**Background**

A firm leases assembly and test stations to factories. The stations push, lift and stop work with short air cylinders. Customers now ask for stations without compressed air, and for strokes that can be set from the control. The firm needs an electric linear actuator: a rod cylinder with a built-in servo motor. Stations come back worn, are rebuilt and go out again, so the units get hard use and must be repairable.

**Goals**

- Stroke 115 mm, speed up to 1,200 mm/s.
- Force along the rod: 52 N continuous, 125 N peak. Payload 5 kg, also lifted upright.
- Withstand 315 N static push or pull, and a side moment of 1 N m at the mouth of the body.
- Body at most 165 mm long without the rod, with at most 85 mm behind the mounting plate. At most 55 mm wide and 90 mm high over the plug.
- Mass at most 750 g.
- A worn rod drive comes out without unwiring the motor.
- Works cost at most €300.

**Constraints**

- 1,000 units a year.
- The mounting pad is 50 mm wide. Its plate has a 20 H7 locating bore, through which the unit may reach, and four fixings on a 42 mm square. Stations use M5 screws from the front or long M3 screws put straight through the unit from behind; brackets on its rear take M4 screws.
- The load takes an M6 stud, 16 mm long, and runs on its own guide.
- An outside servo drive supplies 48 V at most, 5 A continuous and 12 A peak. It needs incremental encoder and Hall signals, and has no input for end switches: it finds home by running gently against an end of travel.
- The station's cable has an M15 plug with 12 + 3 pins. It must be able to leave to the rear or to either side.
- IP65, 40 °C ambient, body temperature 5 to 90 °C.

# The design

## What the brief leaves for the machinery

A 115 mm stroke in a 165 mm body leaves 50 mm for everything else. Lifting 5 kg takes 5 × 9.81 = 49 N, so the 52 N rating is nearly used up by weight alone. The worst structural cases are 315 N along the rod and 1 N m at the mouth. 

## The nut has to travel through the motor

| Layout | Result |
|---|---|
| Motor behind the screw | The screw drive fills 148.7 mm. Bearings (14), stack (20) and coil ends (4) behind it make about 187 mm: too long |
| Motor beside the screw, with a belt | 10 mm of tube plus a 45 mm motor reaches 55 mm off the axis. It could fit, but adds a belt and two pulleys to wear and pay for |
| Hollow motor around the screw drive | 148.7 mm in all: chosen |

The rotor goes outside the stator. Stator iron is 7.5 mm deep. In a 50 mm cup with a 0.8 mm wall, an inner rotor would have its air gap at about 33 mm; the outer rotor has it at 38.4 mm. Torque follows the square, so the inner rotor loses a quarter. A cup beyond about 54 mm would foul the heads of the through screws on the 42 mm square. The price is more rotor inertia.

The flange sits in mid-body. 75.5 mm lies behind the plate, and the guide tube reaches forward through the 20 mm bore.

## 1,200 mm/s and 52 N from one screw

A 24 mm lead needs 1,200 / 24 = 50 turns a second, or 3,000 rpm. A 10 mm lead would need 7,200 rpm and raise the nut's sliding speed from 1.6 to 2.9 m/s. The rotor, estimated at 463 g cm², would then feel like 18 kg at the rod instead of 3.2 kg.

| Stroke axis | Needed | Given |
|---|---|---|
| Continuous torque | 52 × 0.024 / (2π × 0.64) = 0.31 N m | 5 A × 0.0625 = 0.31 N m |
| Peak torque | 125 N: 0.75 N m | 12 A: 0.75 N m |
| Bearings | 315 N | two, rated 3.9 kN each |
| Nut flanks | 315 N | 80 mm², so 4 MPa |

The 64% efficiency and the torque constant are estimates to be tested. The stator is 38 mm across with 57 sheets of 0.35 mm and twelve teeth; the rotor has fourteen magnets. Its gap shear is 0.31 / (2π × 0.0192² × 0.01995) = 6.7 kPa, which is modest.

## Stopping the rod from spinning

A flat along the rod would stop rotation, but a round wiper can't seal it, and IP65 matters. The nut therefore has six keys that run in keyways inside the guide tube. The rod stays round, and its end flats stay outside the wiper.

The rod runs in a 6 mm bush at the mouth, with the nut as second support. At full stroke they span 24.4 mm. Play of 0.05 mm in the bush and 0.08 mm at the nut lets the tip rock about 0.37 mm each way. Using all 165 mm would bring this to about 0.23 mm. The load has its own guide, so the shorter, lighter body wins.

## One tube as the spine

Carrier plate, stator carrier and two 71804 bearings sit on the tube's 19.99 mm seat. One lock ring pulls them all against the tube's collar. The plate is screwed to the flange, so stator heat has an aluminium path to the machine.

The flange has about 38 cm³ of metal. In steel it would add nearly 200 g and break the mass limit.

Homing without switches needs soft ends. A 3 mm polyurethane washer cushions the rear and a 2 mm one the front, each 0.2 mm beyond the stroke. At the front the rod's head meets a lip of the tube, which keeps blows off bush and wiper.

## Pieces and processes at 1,000 a year

The cost aim rules out a cast flange: its bores, faces and threads would need machining anyway, and few pieces would share the die. It also makes the rod a tube with a screwed-in end instead of a deep-drilled bar.

| Piece | Material | Process and what it asks |
|---|---|---|
| Flange | aluminium 6061-T6 | milled in three set-ups; pocket and bore open to the rear |
| Guide tube | aluminium 6061-T6 | turned from tube, broached; keyways run right through |
| Carrier plate, stator carrier | aluminium 6061-T6 | turned and milled |
| Cup | stainless 304 | deep drawn with a 6 mm corner; mouth bored for the press fit |
| Laminations | M270-35A | stamped; 57,000 a year carry a progressive die |
| End insulators | PET | laser cut to the sheet's outline |
| Rotor bell | steel S235 | turned, ears milled, plated |
| Clamp ring, lock ring | aluminium 7075-T6, steel 11SMnPb30 | turned; slots or holes for a wrench |
| Drive disc | stainless 304 | turned, ears milled |
| Rod, rod end | stainless 304, 303 | turned; the rod is also ground |
| Bushes | acetal | turned |
| Stop washers | TPU | turned |
| Sensor board | FR4 | four layers, reflowed |

Bought: the screw with its matched polymer nut, bearings, magnets, winding wire, slot liners, code ring, encoder chip, board plug, wiper, snap ring, label, seals, fasteners and the M15 receptacle.

## Signals and wires

A 1,024-line code ring sits on the rotor's front rim under an optical reader. Four counts a line give 24 / 4,096 = 0.006 mm of rod travel. Hall latches and a line driver belong on the same board; the model doesn't show them yet.

Three phase leads and twelve signal wires leave through the flange's side bore. They cross the plug's swivel on its axis, with slack for 165° each way. No wire moves with the stroke.

## Building it, and opening it again

1. Press the bush into the tube; fit plate, dowel, set screw and board.
2. Wind the stator, bond it to its carrier and slide it on.
3. Slide on the finished rotor. Its front bearing reaches the tube 24.4 mm from home, before the magnets reach the iron at 22 mm, so the tube guides it against their pull.
4. Tighten the lock ring; draw the loom through the flange and screw the flange on.
5. Insert disc, screw, nut and rod from the rear as one unit, with four M2.5 screws.
6. Fit wiper, receptacle and cup.

For service the snap ring and wiper come out, a collet draws off the cup, and the screw drive comes out to the rear. The wiring stays as it is.

## Check against the brief

| Target | Verdict |
|---|---|
| Stroke 115 mm | met at nominal sizes: 115.4 mm between the washers. The tube's 71 mm from collar to lip alone may vary by 0.3 mm, so the whole length chain must be summed, and the washers thinned if it takes more than 0.4 mm |
| 1,200 mm/s, 52 N, 125 N, 5 kg | to be tested; the sums just reach the forces. Upright work with 5 kg is missed until the load has a clamp, as the first trade-off says |
| 315 N static | to be tested, above all the drive disc's 1.5 mm web in bending |
| 1 N m side moment | to be tested; worst for the bush with the rod home, where 100 N at the shoulder, 10 mm out, puts about 112 N on it: 112 / (6 × 11) = 1.7 MPa |
| Length 165, behind plate 85 mm | met: 148.7 and 75.5 |
| Width 55, height 90 mm | met with the plug to the rear: 50.1 over the label and 78; width missed with the plug turned sideways, about 69. The receptacle alone reaches 44 mm from the centre line, where 55 − 25 = 30 mm are free; before release the buyer must say whether 55 mm holds there too |
| Mass 750 g | met: 640 g |
| Drive out without unwiring | met: four M2.5 screws free it to the rear |
| Cost €300 | not costed, so quotes are needed before release; served by the milled flange, two-piece rod and bought screw set |
| Plate, pad, M6 stud, M15 plug | met: 19.99 mm pilot, 50 mm flange, holes on 42 mm for M5, M4 or M3, stud 16 mm, 12 + 3 pins |
| Supply, feedback, homing | supply met: 48 V and 12 A on a receptacle rated 63 V and 14 A; feedback open until the Hall latches and line driver are drawn; homing to be tested |
| Cable to rear or sides | met: the sides need 90° of the swivel's 165° each way; turned sideways, the receptacle reaches 44 mm from the centre line and the cable's plug further, so this suits end units only |
| IP65 | to be tested; the rod displaces 94 mm² × 115 mm = 10.8 cm³ of air, which has to pass the wiper or change the inside pressure; if it draws water in, the housing needs a membrane vent |
| 40 °C ambient, 5 to 90 °C body | to be tested |

Trade-offs:

- There is no brake. Without power an upright load sinks, so the machine must hold it. Before release, each unit for upright work must get a spring-closed, electrically released clamp on the load's guide, which grips when the power or the stop circuit drops; it adds cost and is to be tested with the 5 kg moving. Still to be worked out are its fit to the guide's rail, which the buyer must name, its electrical feed and its grip: 49 N holds the load, but at 1.2 m/s load and rotor also carry ½ × (5 + 3.2) × 1.2² = 5.9 J. The model doesn't have this clamp yet. In mid-stroke the motor's peak rating is 125 N, so 315 N can be counted on only against an end of travel. The buyer must say whether it also has to be held in mid-stroke; the clamp would then be needed on every unit and sized for it.
- 5 A lasts only on a metal mount of about 1.7 K/W, which the buyer has yet to confirm for the stations; in still air 3 A, or 31 N. No temperature signal leaves the unit, so the drive must limit heating from the current.
- A full-speed crash carries about ½ × 3.2 × 1.2² = 2.3 J even without payload, too much for the washers. Travel limits in the drive must prevent it.
- Continuous force at top speed loads the nut to 0.65 MPa × 1.6 m/s, about 1 MPa m/s, which suits short bursts only. Life in hard use isn't shown: nut and keyways need a wear test at the stations' real duty.
- Thread and keys together allow about 0.15 mm of backlash.
- Worn keyways mean a new guide tube and a full strip-down.

design.py (build123d, millimetres) builds the pieces and their assembly, and ends with product, the parts list, where each made piece names the folder of its shop programs. Its other words: bodies: what moves as one, the first standing still; joins: how the copies of a body hold; joints: a tree, each at 0 in the pose drawn; holds_by: the pair that keeps a setting, or hand, or load; flexible: thin and springy; stops: copies that meet at the end of a range; couples: gears, screws, belts and cables; cables: drawn only; order: each copy with the way it comes from, and how far; show: about six seconds of the product at work; stands: false if it is held, hung or bolted down; mounted: what a wall, door or bench holds; set: formed after fitting; yearly: how many are made in a year; spec: the ratings, loads, sizes and flows of such a product; drives: what moves each axis; tools: tool points with their payload; tolerances: datums, sizes and fits that matter, by piece. Part 1 of 2:

FILE: design.py
"""Electric rod cylinder, 50 mm flange, 115 mm stroke: an outer-rotor servo motor turns a lead screw that reaches forward through its hollow stator."""
import functools
import math

from build123d import *


# Travel
BODY_L = 148.7
STROKE = 115
OUT = 77.5  # how far the rod stands out of its home position
ROD_PROUD = 10  # rod shoulder beyond the tube, at home
EDGE = 0.3  # broken edges
LEAD_IN = 0.5

# ISO metric threads: size and pitch
M2, M2_5, M3, M4, M5, M6 = (2, 0.4), (2.5, 0.45), (3, 0.5), (4, 0.7), (5, 0.8), (6, 1)
LOCK_THREAD, CLAMP_THREAD, NUT_THREAD, END_THREAD = (20, 0.75), (33, 0.5), (12, 0.75), (9, 0.5)

# Cup
CUP_D, CUP_H, CUP_R = 50, 48, 6
CUP_T, CUP_MOUTH, CUP_MOUTH_L = 0.8, 48.8, 7  # the mouth is bored after drawing
CUP_LEAD_D, CUP_LEAD_L = 49.6, 1.1  # 20 degree lead-in, wider than the fitted O-ring

# Flange; its heights count from its rear face
FLANGE_W, FLANGE_L, FLANGE_T = 50, 58, 27.5
FLANGE_SIDE = FLANGE_L - FLANGE_W / 2  # the face that takes the connector
FLANGE_CORNER, BEVEL_X, BEVEL_Y = 2, 10, 11
MOUNT_SQUARE, MOUNT_FRONT, MOUNT_REAR = 42, 13, 12  # M5 from the front, M4 from the rear; an M3 screw passes through
CARRIER_CIRCLE, COUNTERBORE_D = 28, 6
COUNTERBORE_DEEP, CARRIER_HOLE = 3.8, 3.4
SPIGOT_D, SPIGOT_L = CUP_MOUTH + 0.08, 6.5  # light press seat of the cup, which a collet draws off for service
SEAL_CORD, SEAL_DEEP, SEAL_WIDE = 1, 0.8, 1.4  # grooves of the 1 mm O-rings
CUP_SEAL_D, CUP_SEAL_AT = 47, -3.9
GLAND_LEAD_D, GLAND_LEAD_L = 23.2, 1.4  # 30 degree lead-in of the guide tube's O-ring
POCKET_D, POCKET_FLOOR = 45.8, 19.5
ARCH_X, ARCH_D, ARCH_DEEP = 17.6, 10, 2.2  # here the phase leads cross over the signal plug
WIRE_BORE, CONNECTOR_TAP = 16, 6.2
LABEL_L, LABEL_H, LABEL_R, LABEL_T, LABEL_AT = 40, 12.5, 2, 0.1, 19

# Bearings 71804, a pair matched back to back: clamping ring on ring gives the preload
BEARING_BORE, BEARING_D, BEARING_W = 20, 32, 7
BEARING_INNER, BEARING_OUTER = 23.8, 28.2  # inner ring's outside, outer ring's inside
SHIELD_BORE, SHIELD_T = 24.2, 0.2
LOCK_D, LOCK_T, LOCK_NOSE_D, LOCK_NOSE = 28, 3.3, 23, 0.4  # clamps the inner rings
LOCK_HOLES, LOCK_HOLE_D, LOCK_CIRCLE = 4, 2, 24.2  # for a pin wrench
CLAMP_BORE, CLAMP_T, CLAMP_NOSE_D, CLAMP_NOSE = 29.4, 4.4, 31.6, 1  # clamps the outer rings
CLAMP_SLOT_W, CLAMP_SLOT_DEEP = 3, 1  # for a tube wrench

# Heights along the axis, from the cup's bottom
DISC_Z, TUBE_Z, SCREW_Z, BELL_Z, CARRIER_Z, STACK_Z, RIM_Z = 1.4, 3.6, 4.4, 7.8, 28, 32, 54
BEARING_Z = [CARRIER_Z - 2 * BEARING_W, CARRIER_Z - BEARING_W]
FLOOR_Z, FACE_Z = CUP_H + POCKET_FLOOR, CUP_H + FLANGE_T

# Guide tube; its heights count from its rear end, which enters the front bearing before the magnets reach the stator
TUBE_L, TUBE_D = BODY_L - TUBE_Z, 19.5
PILOT_D, PILOT_L = BEARING_BORE - 0.01, 2.5  # centring collar 20 g6; the same size seats carrier and bearings
COLLAR_D, COLLAR_NOSE_D, COLLAR_T, COLLAR_AT = 22.6, 21.2, 1.5, FLOOR_Z - TUBE_Z  # its cone follows the O-ring into the flange
TUBE_BORE, BORE_END_D, BORE_END_L = 14.5, 14.25, 0.5  # the reamer stops short of the front stop
KEYS, KEYWAY_W, KEYWAY_ACROSS = 6, 2, 16.6  # the keyways keep the nut from turning
PILOT_AT, LOCK_THREAD_L = FACE_Z - TUBE_Z, BEARING_Z[0] + LEAD_IN - TUBE_Z
SET_SLOT_W, SET_SLOT_L, SET_SLOT_DEEP = 2.1, 3, 1.1  # takes the set screw's dog point, which keys the tube to the plate
TAIL_BORE, TAIL_BORE_L = 17, 2.4  # room for the rear stop washer to bulge
LIP_BORE, LIP_T, BUSH_SEAT = 11.4, 1, 13  # the lip is the front stop; it keeps blows off bush and wiper
MOUTH_D, MOUTH_LAND, MOUTH_EDGE = 17, 0.6, 0.2
RING_GROOVE_D, RING_GROOVE_W, RING_T, RING_WALL, RING_GAP = 17.6, 0.6, 0.5, 1.4, 3  # the ring holds only the wiper
WIPER_D = MOUTH_D + 0.1  # its rim seals in the seat
WIPER_T, WIPER_HEEL_D, WIPER_LIP_D, WIPER_LIP_H, WIPER_LIP_T, WIPER_CASE_D = 2, 11.8, 10.7, 3, 0.5, 14

# Stator
SHEETS, SHEET_T, INSULATOR_T = 57, 0.35, 0.5
STACK_L = SHEETS * SHEET_T
TEETH, STATOR_D, STATOR_BORE = 12, 38, 23
YOKE_AT, SHOE_AT, TOOTH_W, SLOT_MOUTH, SLOT_R = 13.2, 17.6, 3.2, 2, 0.3
TAB_W, TAB_H = 2.4, 0.55  # keys the sheets to the carrier
LINER_T = 0.13  # aramid paper between the coils and the iron
COIL_GAP, COIL_END, COIL_W = 0.18, 1.4, 6.2  # 16 turns a tooth, 14 of them in two layers
TOP_LAYER_L, TOP_LAYER_T = 1.4, 0.2  # the last two turns lie under the shoe, where the slot is wide
LINK_BORE, LINK_D, LINK_H = 26, 31, 1.4  # the bundle that links the coils in star

# Carrier plate; it holds guide tube and board, so that the motor is wired and tested before the flange's four screws take it
PLATE_D, PLATE_T, PLATE_FLAT = 44.6, 5, 12.7  # the flat leaves room for signal plug and phase leads
POST_D, POST_H = 4.8, 3.9  # three posts carry the board
BOARD_CIRCLE, BOARD_FIRST, BOARD_TAP = 39.4, 60, 4
PLATE_Z, SET_SCREW_Z = FLOOR_Z - PLATE_T, FLOOR_Z - PLATE_T / 2
DOWEL_D, DOWEL_L, DOWEL_AT, DOWEL_TURN, DOWEL_OUT = 2.5, 6, 12.3, 90, 1.3  # clocks the stator to the Hall latches

# Stator carrier; its heights count from its rear end. The lock ring clamps it, so it comes off with the stator and frees the board
CARRIER_L = PLATE_Z - CARRIER_Z
SEAT_D, SEAT_L = STATOR_BORE - 0.05, STACK_Z + STACK_L + INSULATOR_T - CARRIER_Z  # bonded seat
NECK_D, TAB_SLOT_W, TAB_SLOT_DEEP = 24.4, TAB_W + 0.1, 0.7  # the neck clears the tips of the plate's screws
DOWEL_SLOT_W, DOWEL_SLOT_L = DOWEL_D + 0.1, DOWEL_OUT + EDGE

# Rotor; the bell is back iron and bearing seat in one piece of steel, so the seat grows as the bearings do
POLES, AIR_GAP, MAGNET_L, MAGNET_ARC = 14, 0.4, 22, 18
ROTOR_D, ROTOR_BORE, BELL_L, BELL_WAIST_D, BELL_WEB = 44.6, 41, RIM_Z - BELL_Z, 34.8, 1.2
BELL_SEAT, BELL_SEAT_AT, BELL_WEB_AT = BEARING_D - 0.01, BEARING_Z[0] - 0.1 - BELL_Z, CARRIER_Z - BELL_Z  # 32 M6
BELL_MOUTH, BELL_MOUTH_L, BELL_RELIEF_W = 33.2, 1.4, 1.5  # centres the drive disc; the thread's relief is as wide
EARS, EAR_CIRCLE, EAR_R, EAR_ROOT_D, EAR_FILLET, BELL_EAR_T = 4, 38, 2.6, 35, 3.5, 3  # ears weigh less than a flange
DISC_WEB, DISC_POT_D, DISC_POT_BORE, DISC_EAR_T, DISC_HOLE = 1.5, 24.4, 22, 1.5, 2.7  # its pot reaches round the guide tube's end
DISC_PILOT_D, DISC_PILOT_BORE, DISC_PILOT_L, DISC_BOSS_D = BELL_MOUTH - 0.02, 31, 1.1, 8.4
CODE_BORE, CODE_T, CODE_TRACK, INDEX_AT, INDEX_D = 39.2, 0.3, 20.1, 21.4, 0.6  # 1024 etched lines; its bore lies behind the magnets' faces

# Lead screw and nut, bought as a matched set; 80 mm2 of flank bear 315 N at 4 MPa
LEAD, STARTS = 24, 6
PITCH = LEAD / STARTS
SCREW_D, SCREW_ROOT, SCREW_L = 8, 5.6, 132.5
FLANK_D, FLANK_ANGLE, BACKLASH = 7, 20, 0.1  # tooth and groove are equally wide at this diameter
JOURNAL_BORE, JOURNAL_L = 5.5, SCREW_Z - DISC_Z
JOURNAL_D = JOURNAL_BORE + 0.02  # pressed in, then laser welded from the rear
TIP_D, TIP_L, TIP_BUSH_L, TIP_END_PLAY = 5, 5.7, 4, 0.1
CLIP_GROOVE_D, CLIP_GROOVE_W, CLIP_D, CLIP_T, CLIP_GAP = 3.2, 0.65, 7, 0.6, 2.7  # DIN 6799 3.2
NUT_D, NUT_L, NUT_BORE, NUT_ROOT = TUBE_BORE - 0.08, 14, 5.9, 8.2  # threaded from end to end
KEY_D, KEY_W, KEY_L = KEYWAY_ACROSS - 0.2, KEYWAY_W - 0.1, 7
VENT_AT, VENT_R = 7.4, 1.2  # two grooves let the air by and take the rod's stakes

# Rod; its heights count from the rear face of its head, which screws onto the nut
ROD_SIZE = 11
ROD_D = ROD_SIZE - 0.05
ROD_BORE = 8.5  # reamed: the screw's tip bush runs in it
PISTON_D, PISTON_WALL, SOCKET_L = 13.8, 1.1, NUT_L - KEY_L + 0.1  # the head meets the front stop itself
PISTON_L, SOCKET_RELIEF_D, SOCKET_RELIEF_W = SOCKET_L + PISTON_WALL, 12.2, 1.5
STAKE_AT, STAKE_W, STAKE_H = 6.4, 1.2, 0.7  # staked after tightening, wherever the nut's grooves have come to lie
FLATS, FLATS_L, FLATS_TURN = 9, 5, -50
STUD_L, STUD_RELIEF_D, STUD_RELIEF_L = 16, 4.7, 2.5  # M6 x 16
PLUG_L, PLUG_RELIEF_D, PLUG_RELIEF_L, ROD_TAP = 8.5, 8.2, 1.5, 10

# Stops and bushes
REAR_STOP_D, REAR_STOP_T, FRONT_STOP_T = 14, 3, 2
STOP_GRIP, OVERTRAVEL = 0.15, 0.2  # each washer is stretched over its seat
HOME_Z = DISC_Z + DISC_WEB + REAR_STOP_T + OVERTRAVEL
NUT_Z = HOME_Z + OUT
ROD_Z = NUT_Z + KEY_L
ROD_L = BODY_L + ROD_PROUD - FLATS_L - HOME_Z - KEY_L  # a tube and an end piece in place of a gun-drilled bar
SHOULDER_Z = ROD_Z + ROD_L + FLATS_L
LIP_Z = HOME_Z + STROKE + KEY_L + PISTON_L + FRONT_STOP_T + OVERTRAVEL
RING_Z = BODY_L - MOUTH_LAND - RING_GROOVE_W
BUSH_Z, WIPER_Z, BUSH_PRESS = LIP_Z + LIP_T, RING_Z - WIPER_T, 0.04
BUSH_D, BUSH_BORE, BUSH_L = BUSH_SEAT + BUSH_PRESS, ROD_SIZE + BUSH_PRESS, WIPER_Z - BUSH_Z  # its bore closes to 11 as it is pressed in
TIP_BUSH_D, TIP_BUSH_BORE = ROD_BORE - 0.1, TIP_D + 0.05
TIP_BUSH_FLAT = 3.8  # from the axis: it lets the air of the rod's blind bore by

# Sensor board
BOARD_D, BOARD_BORE, BOARD_T, BOARD_HOLE = 45.2, 26, 1.6, 2.2
BOARD_Z = PLATE_Z - POST_H - BOARD_T
NOTCH_W, NOTCH_TO, NOTCH_R = 7.6, 14.6, 1  # the phase leads pass here
READER_SIDE, READER_H, READER_TURN = 3, 0.9, 140
SIGNALS, SIGNAL_PITCH = 12, 1
HEADER_X, HEADER_L, HEADER_W, HEADER_H, HEADER_WALL = 15.9, 4.5, 14, 4.6, 0.5  # Molex Pico-Clasp, upright, 12 ways
HEADER_DEEP, HEADER_KEY, GRIP_L, WIRES_X = 3.6, 0.6, 1.6, 17.5

# Connector, M15 with 12 + 3 pins; its sizes count from the middle of its seat, x outward
CONNECTOR_Z = CUP_H + FLANGE_T / 2
BASE_SIDE, BASE_T, BASE_R, BASE_SQUARE, BASE_HOLE = 25.4, 2.6, 2.8, 19.8, 2.7
BOSS_L, HEAD_ROOM = 5.2, 5.2
BASE_SEAL_D, BASE_CORD, BASE_GROOVE_W, BASE_GROOVE_DEEP = 19, 1.5, 2.1, 1.15
SLEEVE_D, SLEEVE_FROM, SWIVEL_PLAY, ELBOW_BORE, ELBOW_BORE_L = 17.8, 2.4, 0.1, 14, 14.5
SWIVEL, STOP_LUG_L, BEAD_D, BEAD_L = 330, 0.8, 19, 1.2
BARREL_X, BARREL_D, BARREL_END, CONNECTOR_H = 9.4, 18.4, -33, 20
CROWN_R, CROWN_W, CROWN_EDGE = 10.9, 17.8, 2
HEAD_D, HEAD_TO, CONE_D, CONE_TO, SCALLOP_R = 22.4, 9.5, 15.6, 14, 4
SWING_R, SWING_TO, SWING_FILLET = 17.3, 6.2, 2  # the elbow swings clear of the base's corners
SEAM_AT, SEAM_X, SEAM_ANGLE, SEAM_GAP = -25.3, 1.3, 24.5, 0.15
GRIP_FLAT, GRIP_FLAT_L, RIB_D, RIB_TURN, RIB_L, BACK_RIB_TO = 9, 15.5, 0.5, 36, 8, -2
SIDE_RIB_TURN = 10
PAD_H, PAD_AT, PAD_DEEP = 5.2, -29.5, 0.7
SHELL_D, SHELL_END, SHELL_BORE = 15, -43.75, 13
LATCH_D, LATCH_AT, LATCH_ARC, LATCH_TURN = 16.3, -36.8, 60, -30
SHELL_WALL, SHELL_ROOM_W = 1.6, 13.2
INSERT_FROM, INSERT_L, GRIP = -37, 10.5, 0.04
CATCH_FROM, CATCH_TO, CATCH_T, CATCH_H, BARB, BARB_L = 6, 16, 0.6, 2, 0.4, 1.4  # two tongues hold the cover shut
PIN_L, PIN_FROM, SIGNAL_PIN_D, SIGNAL_RING, POWER_PIN_D, POWER_RING = 17, -42.5, 0.6, 9.8, 1, 4.4

# Fasteners
WASHER_BORE, WASHER_D, WASHER_T = 3.2, 5.5, 0.5  # seal the carrier screws
SET_SCREW_L, SET_SCREW_SUNK = 6, 6
DOG_D, DOG_L, DOG_CLEAR = 2, 1.5, M3[1] / 2  # ISO 4028 M3; it stands half a turn off the slot's floor
WASHER_Z = FACE_Z - COUNTERBORE_DEEP

# Wires
PHASE_D, PHASE_X, PHASE_PITCH, PHASE_BEND, SIGNAL_D = 1.4, 13.7, 2.2, 4.5, 0.6
CREST_X, CREST_Z, SWIVEL_X, BEND_X, PHASE_ABOVE = 19.8, 68.4, 36, 40.2, 0.8  # the loom arches over the plug, sags by 5 mm of slack, and crosses the swivel on its axis

UP = (Align.CENTER, Align.CENTER, Align.MIN)
DOWN = (Align.CENTER, Align.CENTER, Align.MAX)


def core(thread):
    """Tap drill of a thread."""
    return round(thread[0] - thread[1], 2)


def polar(radius, angle):
    return radius * math.cos(math.radians(angle)), radius * math.sin(math.radians(angle))


def half_section(points):
    """A section through the z axis, from (diameter, height) points."""
    with BuildSketch(Plane.XZ, mode=Mode.PRIVATE) as section:
        Polygon(*[(d / 2, z) for d, z in points], align=None)
    return section.sketch


def rims(builder, *places):
    """The round edges at these (diameter, height) places."""
    return [e for e in builder.edges().filter_by(GeomType.CIRCLE) if any(abs(e.radius - d / 2) < 1e-3 and abs(e.arc_center.Z - z) < 1e-3 for d, z in places)]


def tapped(thread, deep):
    """A blind tapped hole at each location, drilled two and a half pitches deeper."""
    CounterSinkHole(thread[0] / 2, thread[0] / 2 + 0.05, deep, 90)
    Hole(core(thread) / 2, deep + 2.5 * thread[1])


def helical_grooves(root_d, open_d, length):
    """The grooves of all starts, a turn each, over this length; one is centred on +x at z = 0."""
    widen = math.copysign(math.tan(math.radians(FLANK_ANGLE)), open_d - root_d)
    root, mouth = ((PITCH + BACKLASH) / 4 + (d - FLANK_D) / 2 * widen for d in (root_d, open_d))
    with BuildPart(mode=Mode.PRIVATE) as turn:
        with BuildLine() as path:
            Helix(LEAD, LEAD, FLANK_D / 2)
        sweep(half_section([(root_d, -root), (open_d, -mouth), (open_d, mouth), (root_d, root)]), path=path.line, is_frenet=True)
    return [[Pos(0, 0, k * LEAD + n * PITCH) * turn.part for n in range(STARTS)] for k in range(-2, math.ceil(length / LEAD) + 1)]


def keys_outline(across, width):
    """Bars through the axis, each for two opposite keys."""
    with BuildSketch(mode=Mode.PRIVATE) as bars:
        with PolarLocations(0, KEYS // 2, angular_range=180):
            Rectangle(across, width)
    return bars.sketch


# ---- Housing

def flange_outline():
    half, bevel = FLANGE_W / 2, FLANGE_SIDE - BEVEL_X
    side = [(-half, half - FLANGE_CORNER), (FLANGE_CORNER - half, half), (bevel, half), (FLANGE_SIDE, half - BEVEL_Y)]
    return [(x, -y) for x, y in side] + side[::-1]


def make_flange():
    with BuildPart() as flange:
        with BuildSketch():
            Polygon(*flange_outline(), align=None)
        extrude(amount=FLANGE_T)
        Cylinder(SPIGOT_D / 2, SPIGOT_L, align=DOWN)
        chamfer(rims(flange, (SPIGOT_D, -SPIGOT_L)), LEAD_IN)
        root, low, high = CUP_MOUTH - 2 * SEAL_DEEP, CUP_SEAL_AT - SEAL_WIDE / 2, CUP_SEAL_AT + SEAL_WIDE / 2
        revolve(half_section([(root, low), (CUP_D, low), (CUP_D, high), (root, high)]), mode=Mode.SUBTRACT)
        # pocket for rotor rim, board and carrier plate
        with Locations((0, 0, -SPIGOT_L)):
            Cylinder(POCKET_D / 2, SPIGOT_L + POCKET_FLOOR, align=UP, mode=Mode.SUBTRACT)
        with Locations((ARCH_X, 0, POCKET_FLOOR)):
            Cylinder(ARCH_D / 2, ARCH_DEEP, align=UP, mode=Mode.SUBTRACT)
        # seats of the guide tube's O-ring and its pilot
        gland, gland_floor = BEARING_BORE + 2 * SEAL_DEEP, POCKET_FLOOR + COLLAR_T + SEAL_WIDE
        revolve(half_section([(0, POCKET_FLOOR), (GLAND_LEAD_D, POCKET_FLOOR), (gland, POCKET_FLOOR + GLAND_LEAD_L), (gland, gland_floor),
                              (BEARING_BORE, gland_floor), (BEARING_BORE, FLANGE_T), (0, FLANGE_T)]), mode=Mode.SUBTRACT)
        chamfer(rims(flange, (BEARING_BORE, gland_floor)), EDGE)
        # mounting holes and carrier screws
        with Locations((0, 0, FLANGE_T)):
            with GridLocations(MOUNT_SQUARE, MOUNT_SQUARE, 2, 2):
                CounterSinkHole(M5[0] / 2, M5[0] / 2 + 0.1, MOUNT_FRONT, 90)
                Hole(core(M5) / 2, MOUNT_FRONT + 1.75 * M5[1])
                Hole(core(M4) / 2)
            with PolarLocations(CARRIER_CIRCLE / 2, 4, 45):
                CounterSinkHole(COUNTERBORE_D / 2, COUNTERBORE_D / 2 + EDGE, COUNTERBORE_DEEP, 90)
                Hole(CARRIER_HOLE / 2, FLANGE_T - POCKET_FLOOR)
        with Locations(Plane.XY.reverse()):
            with GridLocations(MOUNT_SQUARE, MOUNT_SQUARE, 2, 2):
                Hole(M4[0] / 2, MOUNT_REAR)
        # seat of the connector
        with Locations(Plane((FLANGE_SIDE, 0, FLANGE_T / 2), (0, 1, 0), (1, 0, 0))):
            CounterSinkHole(WIRE_BORE / 2, WIRE_BORE / 2 + EDGE, FLANGE_SIDE - POCKET_D / 2 + 2, 90)
            with GridLocations(BASE_SQUARE, BASE_SQUARE, 2, 2):
                tapped(M2_5, CONNECTOR_TAP)
    return flange.part


def cup_mouth():
    """The bored seat, from its lead-in for the O-ring to its run-out in the drawn wall."""
    seat_end = CUP_H - CUP_MOUTH_L
    return [(CUP_LEAD_D, CUP_H), (CUP_MOUTH, CUP_H - CUP_LEAD_L), (CUP_MOUTH, seat_end), (2 * CUP_MOUTH - CUP_LEAD_D, seat_end - CUP_LEAD_L)]


def make_cup():
    with BuildPart() as cup:
        Cylinder(CUP_D / 2, CUP_H, align=UP)
        fillet(rims(cup, (CUP_D, 0)), CUP_R)
        offset(amount=-CUP_T, openings=cup.faces().sort_by(Axis.Z)[-1])
        revolve(half_section([(0, CUP_H), *cup_mouth(), (0, cup_mouth()[-1][1])]), mode=Mode.SUBTRACT)
    return cup.part


def make_guide_tube():
    pilot_top, collar_top = PILOT_AT + PILOT_L, COLLAR_AT + COLLAR_T
    lip, seat, mouth, groove = (z - TUBE_Z for z in (LIP_Z, BUSH_Z, WIPER_Z, RING_Z))
    with BuildPart() as tube:
        revolve(half_section([(TAIL_BORE, 0), (PILOT_D, 0), (PILOT_D, COLLAR_AT), (COLLAR_D, COLLAR_AT), (COLLAR_D, COLLAR_AT + EDGE), (COLLAR_NOSE_D, collar_top),
                              (PILOT_D, collar_top), (PILOT_D, pilot_top), (TUBE_D, pilot_top + EDGE), (TUBE_D, TUBE_L),
                              (MOUTH_D, TUBE_L), (MOUTH_D, mouth), (BUSH_SEAT, mouth), (BUSH_SEAT, seat), (LIP_BORE, seat), (LIP_BORE, lip),
                              (BORE_END_D, lip), (BORE_END_D, lip - BORE_END_L), (TUBE_BORE, lip - BORE_END_L), (TUBE_BORE, TAIL_BORE_L), (TAIL_BORE, TAIL_BORE_L)]))
        chamfer(rims(tube, (PILOT_D, 0)), LEAD_IN)
        chamfer(rims(tube, (TUBE_D, TUBE_L), (BUSH_SEAT, mouth), (TUBE_BORE, TAIL_BORE_L)), EDGE)
        chamfer(rims(tube, (MOUTH_D, TUBE_L)), MOUTH_EDGE)
        with Locations((0, 0, groove)):
            Cylinder(RING_GROOVE_D / 2, RING_GROOVE_W, align=UP, mode=Mode.SUBTRACT)
        extrude(keys_outline(KEYWAY_ACROSS, KEYWAY_W), TUBE_L, dir=(0, 0, 1), mode=Mode.SUBTRACT)
        with BuildSketch(Plane.XZ.offset(PILOT_D / 2)):  # for the set screw
            with Locations((0, SET_SCREW_Z - TUBE_Z)):
                SlotOverall(SET_SLOT_L, SET_SLOT_W, rotation=90)
        extrude(amount=-SET_SLOT_DEEP, mode=Mode.SUBTRACT)
    return tube.part


BOARD_SCREWS = [polar(BOARD_CIRCLE / 2, BOARD_FIRST + 120 * k) for k in range(3)]


def make_carrier_plate():
    with BuildPart() as plate:
        Cylinder(PLATE_D / 2, PLATE_T, align=UP)
        Hole(BEARING_BORE / 2)
        chamfer(rims(plate, (PLATE_D, PLATE_T), (BEARING_BORE, PLATE_T)), EDGE)
        split(bisect_by=Plane.YZ.offset(PLATE_FLAT), keep=Keep.BOTTOM)
        with PolarLocations(CARRIER_CIRCLE / 2, 4, 45):
            Hole(M3[0] / 2)
        with Locations(polar(DOWEL_AT, DOWEL_TURN)):
            Hole((DOWEL_D - 0.02) / 2)
        with Locations(Plane((0, -PLATE_D / 2, PLATE_T / 2), (1, 0, 0), (0, -1, 0))):
            CounterBoreHole(M3[0] / 2, CARRIER_HOLE / 2, SET_SCREW_SUNK, PLATE_D / 2)
        with Locations(*BOARD_SCREWS):
            Cylinder(POST_D / 2, POST_H, align=DOWN)
        with Locations(*[Plane.XY.offset(-POST_H).reverse().move(Pos(x, y)) for x, y in BOARD_SCREWS]):
            tapped(M2, BOARD_TAP)
    return plate.part


def make_stator_carrier():
    with BuildPart() as carrier:
        revolve(half_section([(BEARING_BORE, 0), (SEAT_D, 0), (SEAT_D, SEAT_L), (NECK_D, SEAT_L), (NECK_D, CARRIER_L), (BEARING_BORE, CARRIER_L)]))
        chamfer(rims(carrier, (SEAT_D, 0), (BEARING_BORE, CARRIER_L)), EDGE)
        with BuildSketch(Plane.YZ.offset(TAB_SLOT_DEEP - SEAT_D / 2)):
            SlotCenterPoint((0, 0), (0, SEAT_L), TAB_SLOT_W)
        extrude(amount=-NECK_D, mode=Mode.SUBTRACT)
        with BuildSketch(Plane.YZ):
            SlotCenterPoint((0, CARRIER_L), (0, CARRIER_L - DOWEL_SLOT_L), DOWEL_SLOT_W)
        extrude(amount=-NECK_D, mode=Mode.SUBTRACT)
    return carrier.part


def make_label():
    with BuildPart() as label:
        with BuildSketch(Plane.XZ):
            RectangleRounded(LABEL_L, LABEL_H, LABEL_R)
        extrude(amount=LABEL_T)
    return label.part


# ---- Stator

@functools.cache
def lamination_outline():
    with BuildSketch(mode=Mode.PRIVATE) as sheet:
        Circle(STATOR_D / 2)
        RegularPolygon(SHOE_AT, TEETH, major_radius=False, rotation=180 / TEETH, mode=Mode.SUBTRACT)
        with PolarLocations(STATOR_D / 2, TEETH, 180 / TEETH):
            Rectangle(2 * SLOT_MOUTH, SLOT_MOUTH, mode=Mode.SUBTRACT)
        RegularPolygon(YOKE_AT, TEETH, major_radius=False, rotation=180 / TEETH)
        with PolarLocations((YOKE_AT + SHOE_AT) / 2, TEETH):
            Rectangle(SHOE_AT - YOKE_AT, TOOTH_W)
        fillet([v for v in sheet.vertices() if min(abs(math.hypot(v.X, v.Y) - math.hypot(at, TOOTH_W / 2)) for at in (YOKE_AT, SHOE_AT)) < 1e-3], SLOT_R)
        Circle(STATOR_BORE / 2, mode=Mode.SUBTRACT)
        with Locations((-STATOR_BORE / 2, 0)):
            RectangleRounded(2 * TAB_H, TAB_W, SLOT_R)
    return sheet.sketch


def make_lamination():
    with BuildPart() as lamination:
        extrude(lamination_outline(), SHEET_T, dir=(0, 0, 1))
    return lamination.part


def make_end_insulator():
    with BuildPart() as insulator:
        extrude(lamination_outline(), INSULATOR_T, dir=(0, 0, 1))
    return insulator.part


def make_slot_liner():
    """It lies on the slot's floor and flanks and under both shoes; the slot is the one between the teeth at 0 and 30 degrees."""
    with BuildSketch(mode=Mode.PRIVATE) as slots:
        RegularPolygon(SHOE_AT, TEETH, major_radius=False, rotation=180 / TEETH)
        add(lamination_outline(), mode=Mode.SUBTRACT)
    slot = slots.faces().sort_by_distance((*polar(SHOE_AT, 180 / TEETH), 0))[0]
    with BuildPart() as liner:
        with BuildSketch():
            add(slot)
            add(offset(slot, -LINER_T, kind=Kind.INTERSECTION, mode=Mode.PRIVATE), mode=Mode.SUBTRACT)
            with PolarLocations(STATOR_D / 2, 1, 180 / TEETH):
                Rectangle(2 * SLOT_MOUTH, SLOT_MOUTH, mode=Mode.SUBTRACT)
        extrude(amount=STACK_L + 2 * INSULATOR_T)
    return liner.part


def make_stator_winding():
    """Twelve tooth coils and their links; the origin is the middle of the stack."""
    inside = STACK_L + 2 * INSULATOR_T
    with BuildPart(mode=Mode.PRIVATE) as coil:
        with BuildSketch(Plane.YZ.offset(YOKE_AT + COIL_GAP)):
            RectangleRounded(COIL_W, inside + 2 * COIL_END, COIL_END)
        extrude(amount=SHOE_AT - YOKE_AT - 2 * COIL_GAP)
        with BuildSketch(Plane.YZ.offset(SHOE_AT - COIL_GAP)):
            RectangleRounded(COIL_W + 2 * TOP_LAYER_T, inside + 2 * (COIL_END + TOP_LAYER_T), COIL_END + TOP_LAYER_T)
        extrude(amount=-TOP_LAYER_L)
        Box(STATOR_D, TOOTH_W + 2 * COIL_GAP, inside, mode=Mode.SUBTRACT)
    with BuildPart() as winding:
        with Locations((0, 0, inside / 2 + COIL_END - EDGE)):
            Cylinder(LINK_D / 2, LINK_H, align=UP)
            Hole(LINK_BORE / 2)
        fillet(winding.edges().filter_by(GeomType.CIRCLE), LEAD_IN)
        with PolarLocations(0, TEETH):
            add(coil.part)
    return winding.part


# ---- Rotor

EAR_HOLES = [polar(EAR_CIRCLE / 2, 45 + 360 / EARS * k) for k in range(EARS)]


def ears_outline():
    """Where bell and drive disc are screwed together."""
    with BuildSketch(mode=Mode.PRIVATE) as ears:
        Circle(EAR_ROOT_D / 2)
        with PolarLocations(0, EARS // 2, 45, 180):
            SlotCenterToCenter(EAR_CIRCLE, 2 * EAR_R)
        offset(amount=EAR_FILLET)
        offset(amount=-EAR_FILLET)
    return ears.sketch


def make_rotor_bell():
    web_top, relief = BELL_WEB_AT + BELL_WEB, BELL_SEAT_AT - BELL_RELIEF_W
    with BuildPart() as bell:
        extrude(ears_outline(), BELL_EAR_T, dir=(0, 0, 1))
        revolve(half_section([(0, 0), (BELL_WAIST_D, 0), (BELL_WAIST_D, BELL_WEB_AT), (ROTOR_D, BELL_WEB_AT), (ROTOR_D, BELL_L), (0, BELL_L)]))
        revolve(half_section([(0, 0), (BELL_MOUTH, 0), (BELL_MOUTH, BELL_MOUTH_L), (CLAMP_THREAD[0], BELL_MOUTH_L), (CLAMP_THREAD[0], relief), (BELL_MOUTH, relief),
                              (BELL_MOUTH, BELL_SEAT_AT), (BELL_SEAT, BELL_SEAT_AT), (BELL_SEAT, BELL_WEB_AT), (CLAMP_BORE, BELL_WEB_AT), (CLAMP_BORE, web_top),
                              (ROTOR_BORE, web_top), (ROTOR_BORE, BELL_L), (0, BELL_L)]), mode=Mode.SUBTRACT)
        chamfer(rims(bell, (BELL_MOUTH, 0), (BELL_SEAT, BELL_SEAT_AT)), EDGE)
        with Locations(*EAR_HOLES):
            Cylinder(M2_5[0] / 2, BELL_EAR_T, align=UP, mode=Mode.SUBTRACT)
    return bell.part


def make_magnet():
    face_d = STATOR_D + 2 * AIR_GAP
    with BuildPart() as magnet:
        revolve(half_section([(face_d, 0), (ROTOR_BORE, 0), (ROTOR_BORE, MAGNET_L), (face_d, MAGNET_L)]), revolution_arc=MAGNET_ARC)
    return magnet.part


def make_code_ring():
    with BuildPart() as ring:
        Cylinder(ROTOR_D / 2, CODE_T, align=UP)
        Hole(CODE_BORE / 2)
        with Locations((INDEX_AT, 0)):
            Hole(INDEX_D / 2)
    return ring.part


def make_bearing_inner_ring():
    with BuildPart() as ring:
        Cylinder(BEARING_INNER / 2, BEARING_W, align=UP)
        Hole(BEARING_BORE / 2)
        chamfer(rims(ring, (BEARING_BORE, 0), (BEARING_BORE, BEARING_W)), EDGE)
    return ring.part


def make_bearing_outer_ring():
    """With its two shields, which stand back from its faces."""
    with BuildPart() as ring:
        Cylinder(BEARING_D / 2, BEARING_W, align=UP)
        chamfer(ring.edges().filter_by(GeomType.CIRCLE), EDGE)
        Hole(BEARING_OUTER / 2)
        for z in (EDGE, BEARING_W - EDGE - SHIELD_T):
            revolve(half_section([(SHIELD_BORE, z), (BEARING_OUTER, z), (BEARING_OUTER, z + SHIELD_T), (SHIELD_BORE, z + SHIELD_T)]))
    return ring.part


def make_clamp_ring():
    step = CLAMP_T - CLAMP_NOSE
    with BuildPart() as ring:
        Cylinder(CLAMP_THREAD[0] / 2, step, align=UP)
        chamfer(rims(ring, (CLAMP_THREAD[0], step)), EDGE)
        Cylinder(CLAMP_NOSE_D / 2, CLAMP_T, align=UP)
        Hole(CLAMP_BORE / 2)
        Box(2 * CLAMP_THREAD[0], CLAMP_SLOT_W, CLAMP_SLOT_DEEP, align=UP, mode=Mode.SUBTRACT)
    return ring.part


def make_lock_ring():
    with BuildPart() as ring:
        Cylinder(LOCK_D / 2, LOCK_T - LOCK_NOSE, align=UP)
        chamfer(rims(ring, (LOCK_D, LOCK_T - LOCK_NOSE)), EDGE)
        Cylinder(LOCK_NOSE_D / 2, LOCK_T, align=UP)  # bears on the inner ring alone
        Hole(LOCK_THREAD[0] / 2)
        with PolarLocations(LOCK_CIRCLE / 2, LOCK_HOLES):
            Hole(LOCK_HOLE_D / 2)
    return ring.part


def make_drive_disc():
    face, boss = BELL_Z - DISC_Z, SCREW_Z - DISC_Z
    top = face + DISC_PILOT_L
    with BuildPart() as disc:
        extrude(Pos(0, 0, face) * ears_outline(), DISC_EAR_T, dir=(0, 0, -1))
        revolve(half_section([(0, 0), (DISC_POT_D, 0), (DISC_POT_D, face), (DISC_PILOT_D, face), (DISC_PILOT_D, top), (0, top)]))
        revolve(half_section([(0, 0), (JOURNAL_BORE, 0), (JOURNAL_BORE, boss), (DISC_BOSS_D, boss), (DISC_BOSS_D, DISC_WEB), (DISC_POT_BORE, DISC_WEB),
                              (DISC_POT_BORE, face), (DISC_PILOT_BORE, face), (DISC_PILOT_BORE, top), (0, top)]), mode=Mode.SUBTRACT)
        chamfer(rims(disc, (DISC_PILOT_D, top)), EDGE)
        with Locations(*EAR_HOLES):
            Hole(DISC_HOLE / 2)
    return disc.part


# ---- Screw drive

def make_lead_screw():
    """Rolled right-hand stock with both ends machined; the origin is its shoulder."""
    groove, top = SCREW_L + TIP_BUSH_L + TIP_END_PLAY, SCREW_L + TIP_L
    with BuildPart() as screw:
        Cylinder(SCREW_D / 2, SCREW_L, align=UP)
        chamfer(rims(screw, (SCREW_D, SCREW_L)), LEAD_IN)
        for turn in helical_grooves(SCREW_ROOT, SCREW_D + 2 * EDGE, SCREW_L):
            add(turn, mode=Mode.SUBTRACT)
        Cylinder(JOURNAL_D / 2, JOURNAL_L, align=DOWN)
        revolve(half_section([(0, SCREW_L), (TIP_D, SCREW_L), (TIP_D, groove), (CLIP_GROOVE_D, groove), (CLIP_GROOVE_D, groove + CLIP_GROOVE_W),
                              (TIP_D, groove + CLIP_GROOVE_W), (TIP_D, top), (0, top)]))
        chamfer(rims(screw, (JOURNAL_D, -JOURNAL_L), (TIP_D, top)), EDGE)
    return screw.part


def make_tip_bush():
    with BuildPart() as bush:
        Cylinder(TIP_BUSH_D / 2, TIP_BUSH_L, align=UP)
        chamfer(bush.edges().filter_by(GeomType.CIRCLE), EDGE)
        Hole(TIP_BUSH_BORE / 2)
        split(bisect_by=Plane.YZ.offset(-TIP_BUSH_FLAT), keep=Keep.TOP)
    return bush.part


def make_drive_nut():
    """A keyed collar that runs in the guide tube, and a mounting thread for the rod's head."""
    with BuildPart() as nut:
        with BuildSketch():
            Circle(KEY_D / 2)
            add(keys_outline(KEYWAY_ACROSS, KEY_W), mode=Mode.INTERSECT)
            Circle(NUT_D / 2)
            with GridLocations(0, 2 * VENT_AT, 1, 2):
                Circle(VENT_R, mode=Mode.SUBTRACT)
        extrude(amount=KEY_L)
        revolve(half_section([(KEYWAY_ACROSS, KEY_L), (KEY_D - 2 * LEAD_IN, KEY_L), (KEYWAY_ACROSS, KEY_L - LEAD_IN - 0.1)]), mode=Mode.SUBTRACT)  # the keys' lead-in
        Cylinder(NUT_THREAD[0] / 2, NUT_L, align=UP)
        chamfer(rims(nut, (NUT_THREAD[0], NUT_L)), LEAD_IN)
        Hole(NUT_BORE / 2)
        for turn in helical_grooves(NUT_ROOT, NUT_BORE - 2 * EDGE, NUT_L):
            add(turn, mode=Mode.SUBTRACT)
    return nut.part


def rod_blank():
    """The rod before it is staked."""
    with BuildPart() as rod:
        revolve(half_section([(NUT_THREAD[0], 0), (PISTON_D, 0), (PISTON_D, PISTON_L), (ROD_D, PISTON_L), (ROD_D, ROD_L), (END_THREAD[0], ROD_L),
                              (END_THREAD[0], ROD_L - ROD_TAP), (ROD_BORE, ROD_L - ROD_TAP), (ROD_BORE, SOCKET_L), (SOCKET_RELIEF_D, SOCKET_L),
                              (SOCKET_RELIEF_D, SOCKET_L - SOCKET_RELIEF_W), (NUT_THREAD[0], SOCKET_L - SOCKET_RELIEF_W)]))
        chamfer(rims(rod, (ROD_BORE, SOCKET_L)), EDGE)
    return rod.part


def make_rod():
    with BuildPart() as rod:
        add(rod_blank())
        with BuildSketch():
            Circle(PISTON_D / 2)
            Circle(STAKE_AT, mode=Mode.SUBTRACT)
            Rectangle(STAKE_W, 2 * PISTON_D, mode=Mode.INTERSECT)
        extrude(amount=-STAKE_H)
    return rod.part


def make_rod_end():
    """The origin is the face that bears on the rod."""
    top, relief, cone = FLATS_L + STUD_L, FLATS_L + STUD_RELIEF_L, (M6[0] - STUD_RELIEF_D) / 2
    with BuildPart() as end:
        revolve(half_section([(0, -PLUG_L), (END_THREAD[0], -PLUG_L), (END_THREAD[0], -PLUG_RELIEF_L), (PLUG_RELIEF_D, -PLUG_RELIEF_L), (PLUG_RELIEF_D, 0),
                              (ROD_D, 0), (ROD_D, FLATS_L), (STUD_RELIEF_D, FLATS_L), (STUD_RELIEF_D, relief - cone), (M6[0], relief), (M6[0], top), (0, top)]))
        chamfer(rims(end, (M6[0], top)), cone)
        chamfer(rims(end, (END_THREAD[0], -PLUG_L)), LEAD_IN)
        chamfer(rims(end, (ROD_D, FLATS_L)), EDGE)
        with GridLocations(FLATS + ROD_D, 0, 2, 1):
            Box(ROD_D, ROD_D, FLATS_L, align=UP, mode=Mode.SUBTRACT)
    return end.part


def make_rod_bush():
    with BuildPart() as bush:
        Cylinder(BUSH_D / 2, BUSH_L, align=UP)
        Hole(BUSH_BORE / 2)
        chamfer(rims(bush, (BUSH_D, 0), (BUSH_BORE, 0)), EDGE)
    return bush.part


def make_front_stop_washer():
    with BuildPart() as washer:
        Cylinder(PISTON_D / 2, FRONT_STOP_T, align=UP)
        Hole((ROD_D - STOP_GRIP) / 2)
    return washer.part


def make_rear_stop_washer():
    with BuildPart() as washer:
        Cylinder(REAR_STOP_D / 2, REAR_STOP_T, align=UP)
        Hole((DISC_BOSS_D - STOP_GRIP) / 2)
    return washer.part


def make_wiper():
    with BuildPart() as wiper:
        revolve(half_section([(WIPER_HEEL_D, 0), (WIPER_D, 0), (WIPER_D, WIPER_T), (WIPER_CASE_D, WIPER_T), (WIPER_CASE_D - 2 * LEAD_IN, WIPER_T / 2),
                              (WIPER_LIP_D + 2 * WIPER_LIP_T, WIPER_LIP_H), (WIPER_LIP_D, WIPER_LIP_H), (WIPER_LIP_D, WIPER_LIP_H - WIPER_LIP_T), (WIPER_HEEL_D, WIPER_T / 2)]))
    return wiper.part


def make_retaining_ring():
    with BuildPart() as ring:
        with BuildSketch():
            Circle(RING_GROOVE_D / 2)
            Circle(RING_GROOVE_D / 2 - RING_WALL, mode=Mode.SUBTRACT)
            Rectangle(RING_GAP, RING_GROOVE_D, align=(Align.CENTER, Align.MIN), mode=Mode.SUBTRACT)
        extrude(amount=RING_T)
    return ring.part


# ---- Sensors

def board_outline():
    with BuildSketch(mode=Mode.PRIVATE) as board:
        Circle(BOARD_D / 2)
        Circle(BOARD_BORE / 2, mode=Mode.SUBTRACT)
        with Locations((NOTCH_TO / 2, 0)):
            RectangleRounded(NOTCH_TO, NOTCH_W, NOTCH_R, mode=Mode.SUBTRACT)
    return board.sketch


def make_sensor_board():
    with BuildPart() as board:
        extrude(board_outline(), BOARD_T)
        with Locations(*BOARD_SCREWS):
            Hole(BOARD_HOLE / 2)
    return board.part


def make_encoder_reader():
    with BuildPart() as reader:
        Box(READER_SIDE, READER_SIDE, READER_H, align=DOWN)
    return reader.part


def plug_outline(more):
    """The plug's nose; two cut corners let it in one way only."""
    with BuildSketch(mode=Mode.PRIVATE) as nose:
        Rectangle(HEADER_L - 2 * HEADER_WALL + more, HEADER_W - 2 * HEADER_WALL + more)
        chamfer(nose.vertices().group_by(Axis.X)[-1], HEADER_KEY)
    return nose.sketch


def make_signal_socket():
    """The origin is the middle of its mouth."""
    with BuildPart() as socket:
        Box(HEADER_L, HEADER_W, HEADER_H, align=DOWN)
        extrude(plug_outline(0), HEADER_DEEP, dir=(0, 0, -1), mode=Mode.SUBTRACT)
    return socket.part


def make_signal_plug():
    with BuildPart() as plug:
        extrude(plug_outline(GRIP), HEADER_DEEP, dir=(0, 0, -1))
        Box(HEADER_L - HEADER_WALL, HEADER_W - HEADER_WALL, GRIP_L, align=UP)
    return plug.part


# ---- Connector

def stop_lug(turn):
    """One of the two lugs that end the connector's swivel."""
    with BuildPart(mode=Mode.PRIVATE) as lug:
        revolve(half_section([(WIRE_BORE, SLEEVE_FROM - STOP_LUG_L), (SLEEVE_D, SLEEVE_FROM - STOP_LUG_L), (SLEEVE_D, SLEEVE_FROM), (WIRE_BORE, SLEEVE_FROM)]),
                revolution_arc=(360 - SWIVEL) / 2)
    return Rot(0, 90, 0) * Rot(0, 0, turn - (360 - SWIVEL) / 4) * lug.part


def make_connector_base():
    with BuildPart() as base:
        with BuildSketch(Plane.YZ.offset(BASE_T)):
            Rectangle(BASE_SIDE, BASE_SIDE)
            with GridLocations(BASE_SQUARE + HEAD_ROOM, BASE_SQUARE + HEAD_ROOM, 2, 2):
                RectangleRounded(2 * HEAD_ROOM, 2 * HEAD_ROOM, HEAD_ROOM / 2, mode=Mode.SUBTRACT)  # room for the screw heads
        extrude(amount=BOSS_L - BASE_T)
        with BuildSketch(Plane.YZ):
            RectangleRounded(BASE_SIDE, BASE_SIDE, BASE_R)
            with GridLocations(BASE_SQUARE, BASE_SQUARE, 2, 2):
                Circle(BASE_HOLE / 2, mode=Mode.SUBTRACT)
        extrude(amount=BASE_T)
        with Locations(Plane.YZ.offset(BOSS_L)):
            Hole(WIRE_BORE / 2)
            Hole((SLEEVE_D + SWIVEL_PLAY) / 2, BOSS_L - SLEEVE_FROM + STOP_LUG_L + SWIVEL_PLAY)
        with BuildSketch(Plane.YZ.offset(SLEEVE_FROM - SWIVEL_PLAY)):  # groove for the elbow's bead
            Circle((BEAD_D + SWIVEL_PLAY) / 2)
        extrude(amount=BEAD_L + SWIVEL_PLAY, mode=Mode.SUBTRACT)
        add(Pos(-SWIVEL_PLAY, 0, 0) * stop_lug(180))
        with BuildSketch(Plane.YZ):
            Circle((BASE_SEAL_D + BASE_CORD + BASE_GROOVE_W) / 2)
            Circle((BASE_SEAL_D + BASE_CORD - BASE_GROOVE_W) / 2, mode=Mode.SUBTRACT)
        extrude(amount=BASE_GROOVE_DEEP, mode=Mode.SUBTRACT)
    return base.part


def barrel(wall, foot_w, top_w, foot, top):
    """The connector's upright body, or the room inside it; its back leans out toward the top."""
    near = BARREL_X - BARREL_D / 2
    with BuildPart(mode=Mode.PRIVATE) as body:
        for z, far, width in ((foot, near + BARREL_D, foot_w), (top, CONNECTOR_H, top_w)):
            with BuildSketch(Plane.XY.offset(z)):
                with Locations(((near + far) / 2, 0)):
                    Ellipse((far - near) / 2 - wall, width / 2)
        loft()
    return body.part


def on_barrel(z, angle):
    """A point of the upright body's skin."""
    share = (z - BARREL_END) / (CROWN_R + 1 - BARREL_END)
    lean = share * (CONNECTOR_H - BARREL_X - BARREL_D / 2) / 2
    x, y = polar(1, angle)
    return BARREL_X + lean + x * (BARREL_D / 2 + lean), y * (BARREL_D + share * (CROWN_W - BARREL_D)) / 2


def swing_room(more):
    """What the base and its screws need as the elbow swings."""
    with BuildPart(mode=Mode.PRIVATE) as room:
        with BuildSketch(Plane.YZ):
            Circle(SWING_R + more)
        extrude(amount=SWING_TO + more)
        fillet(room.edges().sort_by(Axis.X)[-1], SWING_FILLET)
    return room.part


@functools.cache
def connector_shell():
    """Elbow and cover as one hollow body."""
    with BuildPart(mode=Mode.PRIVATE) as shell:
        with BuildSketch(Plane.YZ):
            Circle(CROWN_R)
            Rectangle(2 * CROWN_R, -BARREL_END + 1, align=(Align.CENTER, Align.MAX))
        extrude(amount=CONNECTOR_H + LEAD_IN)
        fillet(shell.edges().group_by(Axis.X)[-1].sort_by(Axis.Z)[1:], CROWN_EDGE + LEAD_IN)
        add(barrel(0, BARREL_D, CROWN_W, BARREL_END, CROWN_R + 1), mode=Mode.INTERSECT)
        add(swing_room(0), mode=Mode.SUBTRACT)
        with BuildSketch():
            Polygon((SLEEVE_FROM, 0), (CONE_TO, 0), (CONE_TO, CONE_D / 2), (HEAD_TO, HEAD_D / 2), (BOSS_L, HEAD_D / 2), (BOSS_L, SLEEVE_D / 2),
                    (SLEEVE_FROM + BEAD_L, SLEEVE_D / 2), (SLEEVE_FROM + BEAD_L, BEAD_D / 2), (SLEEVE_FROM, BEAD_D / 2), align=None)
        revolve(axis=Axis.X)
        add(barrel(SHELL_WALL, SHELL_ROOM_W, SHELL_ROOM_W, INSERT_FROM + INSERT_L, ELBOW_BORE / 2) - swing_room(1), mode=Mode.SUBTRACT)
        with BuildSketch(Plane.YZ):
            Circle(ELBOW_BORE / 2)
        extrude(amount=ELBOW_BORE_L, mode=Mode.SUBTRACT)
    return shell.part


def elbow_side(back):
    """All that lies on the elbow's side of the slanting seam."""
    rise = 2 * CONNECTOR_H
    with BuildPart(mode=Mode.PRIVATE) as side:
        with BuildSketch(Plane.XZ) as seam:
            Polygon((-CONNECTOR_H, SEAM_AT + back), (SEAM_X - back, SEAM_AT + back), (SEAM_X - back + rise * math.tan(math.radians(SEAM_ANGLE)), SEAM_AT + rise),
                    (-CONNECTOR_H, SEAM_AT + rise), align=None)
            fillet(seam.vertices().group_by(Axis.Y)[0].sort_by(Axis.X)[-1], SWING_FILLET)
        extrude(amount=BASE_SIDE, both=True)
    return side.part

def make_connector_elbow():
    with BuildPart() as elbow:
        add(connector_shell())
        add(elbow_side(SEAM_GAP), mode=Mode.INTERSECT)
        with BuildSketch(Plane.YZ):  # scallops for the key
            with Locations(*[(side * BASE_SQUARE / 2, BASE_SQUARE / 2) for side in (-1, 1)]):
                Circle(SCALLOP_R)
            with Locations(*[(side * BASE_SQUARE / 2, -BASE_SQUARE / 2) for side in (-1, 1)]):
                Circle(HEAD_ROOM / 2)
        extrude(amount=CONNECTOR_H, mode=Mode.SUBTRACT)
        with BuildSketch(Plane.YZ.offset(CATCH_FROM - SWIVEL_PLAY)):  # groove for the cover's barbs
            Circle(ELBOW_BORE / 2 + BARB + SWIVEL_PLAY)
        extrude(amount=BARB_L + SWIVEL_PLAY, mode=Mode.SUBTRACT)
        add(stop_lug(0))
    return elbow.part


def make_connector_cover():
    with BuildPart(mode=Mode.PRIVATE) as latch:
        revolve(half_section([(SHELL_BORE, SHELL_END + LEAD_IN), (SHELL_D, SHELL_END + LEAD_IN), (LATCH_D, LATCH_AT - LEAD_IN), (LATCH_D, LATCH_AT), (SHELL_BORE, LATCH_AT)]),
                revolution_arc=LATCH_ARC)
    with BuildPart() as cover:
        add(connector_shell())
        add(elbow_side(0), mode=Mode.SUBTRACT)
        with Locations((BARREL_X, 0, BARREL_END)):
            with GridLocations(0, 2 * GRIP_FLAT + 1, 1, 2):
                Box(BARREL_D, 1, GRIP_FLAT_L, align=UP, mode=Mode.SUBTRACT)
            with Locations(*[polar(BARREL_D / 2, way * (90 + RIB_TURN)) for way in (-1, 1)]):
                Cylinder(RIB_D / 2, RIB_L, align=UP)
            with Locations(*[polar(GRIP_FLAT, way * (90 + SIDE_RIB_TURN)) for way in (-1, 1)]):
                Cylinder(RIB_D / 2, GRIP_FLAT_L, align=UP)
            Cylinder(SHELL_D / 2, BARREL_END - SHELL_END, align=DOWN)
        for way in (-1, 1):  # the long ribs follow the leaning back
            for z in (BARREL_END, BACK_RIB_TO):
                with BuildSketch(Plane.XY.offset(z)):
                    with Locations(on_barrel(z, way * (90 - RIB_TURN))):
                        Circle(RIB_D / 2)
            loft()
        with Locations((BARREL_X - BARREL_D / 2, 0, PAD_AT)):
            Box(2 * PAD_DEEP, BARREL_D, PAD_H, mode=Mode.SUBTRACT)  # type field
        with Locations((BARREL_X, 0, 0)):
            with PolarLocations(0, 2, LATCH_TURN - LATCH_ARC / 2):
                add(latch.part)  # ramps of the quick coupling
        back = ELBOW_BORE / 2 - SWIVEL_PLAY
        with BuildSketch():
            Polygon((CATCH_FROM, back - CATCH_T), (CATCH_TO, back - CATCH_T), (CATCH_TO, back), (CATCH_FROM + BARB_L, back),
                    (CATCH_FROM + BARB_L, ELBOW_BORE / 2 + BARB), (CATCH_FROM, back), align=None)
            mirror(about=Plane.XZ)
        extrude(amount=CATCH_H / 2, both=True)
        with Locations((BARREL_X, 0, SHELL_END)):
            Cylinder(SHELL_BORE / 2, INSERT_FROM + INSERT_L - SHELL_END + LEAD_IN, align=UP, mode=Mode.SUBTRACT)
    return cover.part


SIGNAL_PINS = [polar(SIGNAL_RING / 2, 360 / SIGNALS * (k - 1.5)) for k in range(SIGNALS)]  # pins 1 to 12
POWER_PINS = [polar(POWER_RING / 2, 120 * k) for k in (-1, 0, 1)]


def make_connector_insert():
    with BuildPart() as insert:
        Cylinder((SHELL_BORE + GRIP) / 2, INSERT_L, align=UP)
        with Locations(*SIGNAL_PINS):
            Hole((SIGNAL_PIN_D - GRIP) / 2)
        with Locations(*POWER_PINS):
            Hole((POWER_PIN_D - GRIP) / 2)
    return insert.part


def make_pin(d):
    with BuildPart() as pin:
        Cylinder(d / 2, PIN_L, align=UP)
        chamfer(rims(pin, (d, 0)), d / 4)
    return pin.part


def make_signal_pin():
    return make_pin(SIGNAL_PIN_D)


def make_power_pin():
    return make_pin(POWER_PIN_D)


# ---- Standard parts

def make_socket_screw(thread, length, head_d, key):
    """ISO 4762."""
    with BuildPart() as screw:
        Cylinder(head_d / 2, thread[0], align=UP)
        Cylinder(thread[0] / 2, length, align=DOWN)
        chamfer(rims(screw, (head_d, thread[0]), (thread[0], -length)), thread[0] / 10)
        with BuildSketch(Plane.XY.offset(thread[0])):
            RegularPolygon(key / 2, 6, major_radius=False)
        extrude(amount=-0.55 * thread[0], mode=Mode.SUBTRACT)
    return screw.part


def make_button_screw(thread, length, head_d, head_h, key):
    """ISO 7380."""
    with BuildPart() as screw:
        with BuildSketch(Plane.XZ):
            with BuildLine():
                Polyline((0.2 * head_d, head_h), (0, head_h), (0, -length), (thread[0] / 2, -length), (thread[0] / 2, 0), (head_d / 2, 0), (head_d / 2, 0.15 * head_h))
                RadiusArc((head_d / 2, 0.15 * head_h), (0.2 * head_d, head_h), -0.7 * head_d)
            make_face()
        revolve()
        chamfer(rims(screw, (thread[0], -length)), thread[0] / 10)
        with BuildSketch(Plane.XY.offset(head_h)):
            RegularPolygon(key / 2, 6, major_radius=False)
        extrude(amount=-0.7 * head_h, mode=Mode.SUBTRACT)
    return screw.part


def make_dowel(d, length):
    """ISO 2338."""
    with BuildPart() as dowel:
        Cylinder(d / 2, length, align=UP)
        chamfer(dowel.edges().filter_by(GeomType.CIRCLE), d / 10)
    return dowel.part


def make_pan_screw(thread, length, head_d, head_h):
    """ISO 7045."""
    with BuildPart() as screw:
        Cylinder(head_d / 2, head_h, align=UP)
        fillet(rims(screw, (head_d, head_h)), head_h / 2)
        Cylinder(thread[0] / 2, length, align=DOWN)
        with Locations((0, 0, head_h)):
            with PolarLocations(0, 2, angular_range=180):
                Box(head_d / 2, head_d / 8, head_h, mode=Mode.SUBTRACT)
    return screw.part


def make_set_screw(thread, length, key):
    """ISO 4028."""
    with BuildPart() as screw:
        Cylinder(thread[0] / 2, length - DOG_L, align=DOWN)
        chamfer(rims(screw, (thread[0], DOG_L - length)), EDGE)
        Cylinder(DOG_D / 2, length, align=DOWN)
        with BuildSketch():
            RegularPolygon(key / 2, 6, major_radius=False)
        extrude(amount=-length / 3, mode=Mode.SUBTRACT)
    return screw.part


def make_e_clip():
    """DIN 6799."""
    with BuildPart() as clip:
        with BuildSketch():
            Circle(CLIP_D / 2)
            Circle(CLIP_GROOVE_D / 2, mode=Mode.SUBTRACT)
            Rectangle(CLIP_D, CLIP_GAP, align=(Align.MIN, Align.CENTER), mode=Mode.SUBTRACT)
        extrude(amount=CLIP_T)
    return clip.part


def make_sealing_washer():
    with BuildPart() as washer:
        Cylinder(WASHER_D / 2, WASHER_T, align=UP)
        Hole(WASHER_BORE / 2)
    return washer.part


def make_o_ring(bore, cord):
    with BuildPart() as ring:
        Torus((bore + cord) / 2, cord / 2)
    return ring.part


ROTOR_TURN = -360 / LEAD * (NUT_Z - SCREW_Z + PITCH / 2) % 360
ROTOR = Location((0, 0, 0), (0, 0, ROTOR_TURN))
STATOR = Location((0, 0, 0), (0, 0, DOWEL_TURN - 180))
CONNECTOR = Location((FLANGE_SIDE, 0, CONNECTOR_Z))
HEADER = Location((HEADER_X + HEADER_L / 2, 0, BOARD_Z + BOARD_T + HEADER_H))
TURNED_OVER = (180, 0, 0)

if __name__ == "__main__":
    lamination, insulator, liner, magnet = make_lamination(), make_end_insulator(), make_slot_liner(), make_magnet()
    inner_ring, outer_ring, washer = make_bearing_inner_ring(), make_bearing_outer_ring(), make_sealing_washer()
    m3_screw, m2_5_screw, m2_screw = make_socket_screw(M3, 10, 5.5, 2.5), make_socket_screw(M2_5, 8, 4.5, 2), make_pan_screw(M2, 5, 4, 1.6)
    signal_pin, power_pin, button_screw = make_signal_pin(), make_power_pin(), make_button_screw(M2_5, 6, 4.7, 1.4, 1.5)
    carrier_screws = [polar(CARRIER_CIRCLE / 2, 45 + 90 * k) for k in range(4)]
    assembly = Compound(children=[
        Location((0, 0, CUP_H)) * make_flange(),  # Flange-1
        Location((0, 0, 0)) * make_cup(),  # Cup-1
        Location((0, 0, CUP_H + CUP_SEAL_AT)) * make_o_ring(CUP_SEAL_D, SEAL_CORD),  # Cup O-ring-1
        Location((0, -FLANGE_W / 2, CUP_H + LABEL_AT)) * make_label(),  # Label-1
        Location((0, 0, TUBE_Z)) * make_guide_tube(),  # Guide tube-1
        Location((0, 0, FLOOR_Z + COLLAR_T + SEAL_WIDE / 2)) * make_o_ring(BEARING_BORE, SEAL_CORD),  # Tube O-ring-1
        Location((0, 0, PLATE_Z)) * make_carrier_plate(),  # Carrier plate-1
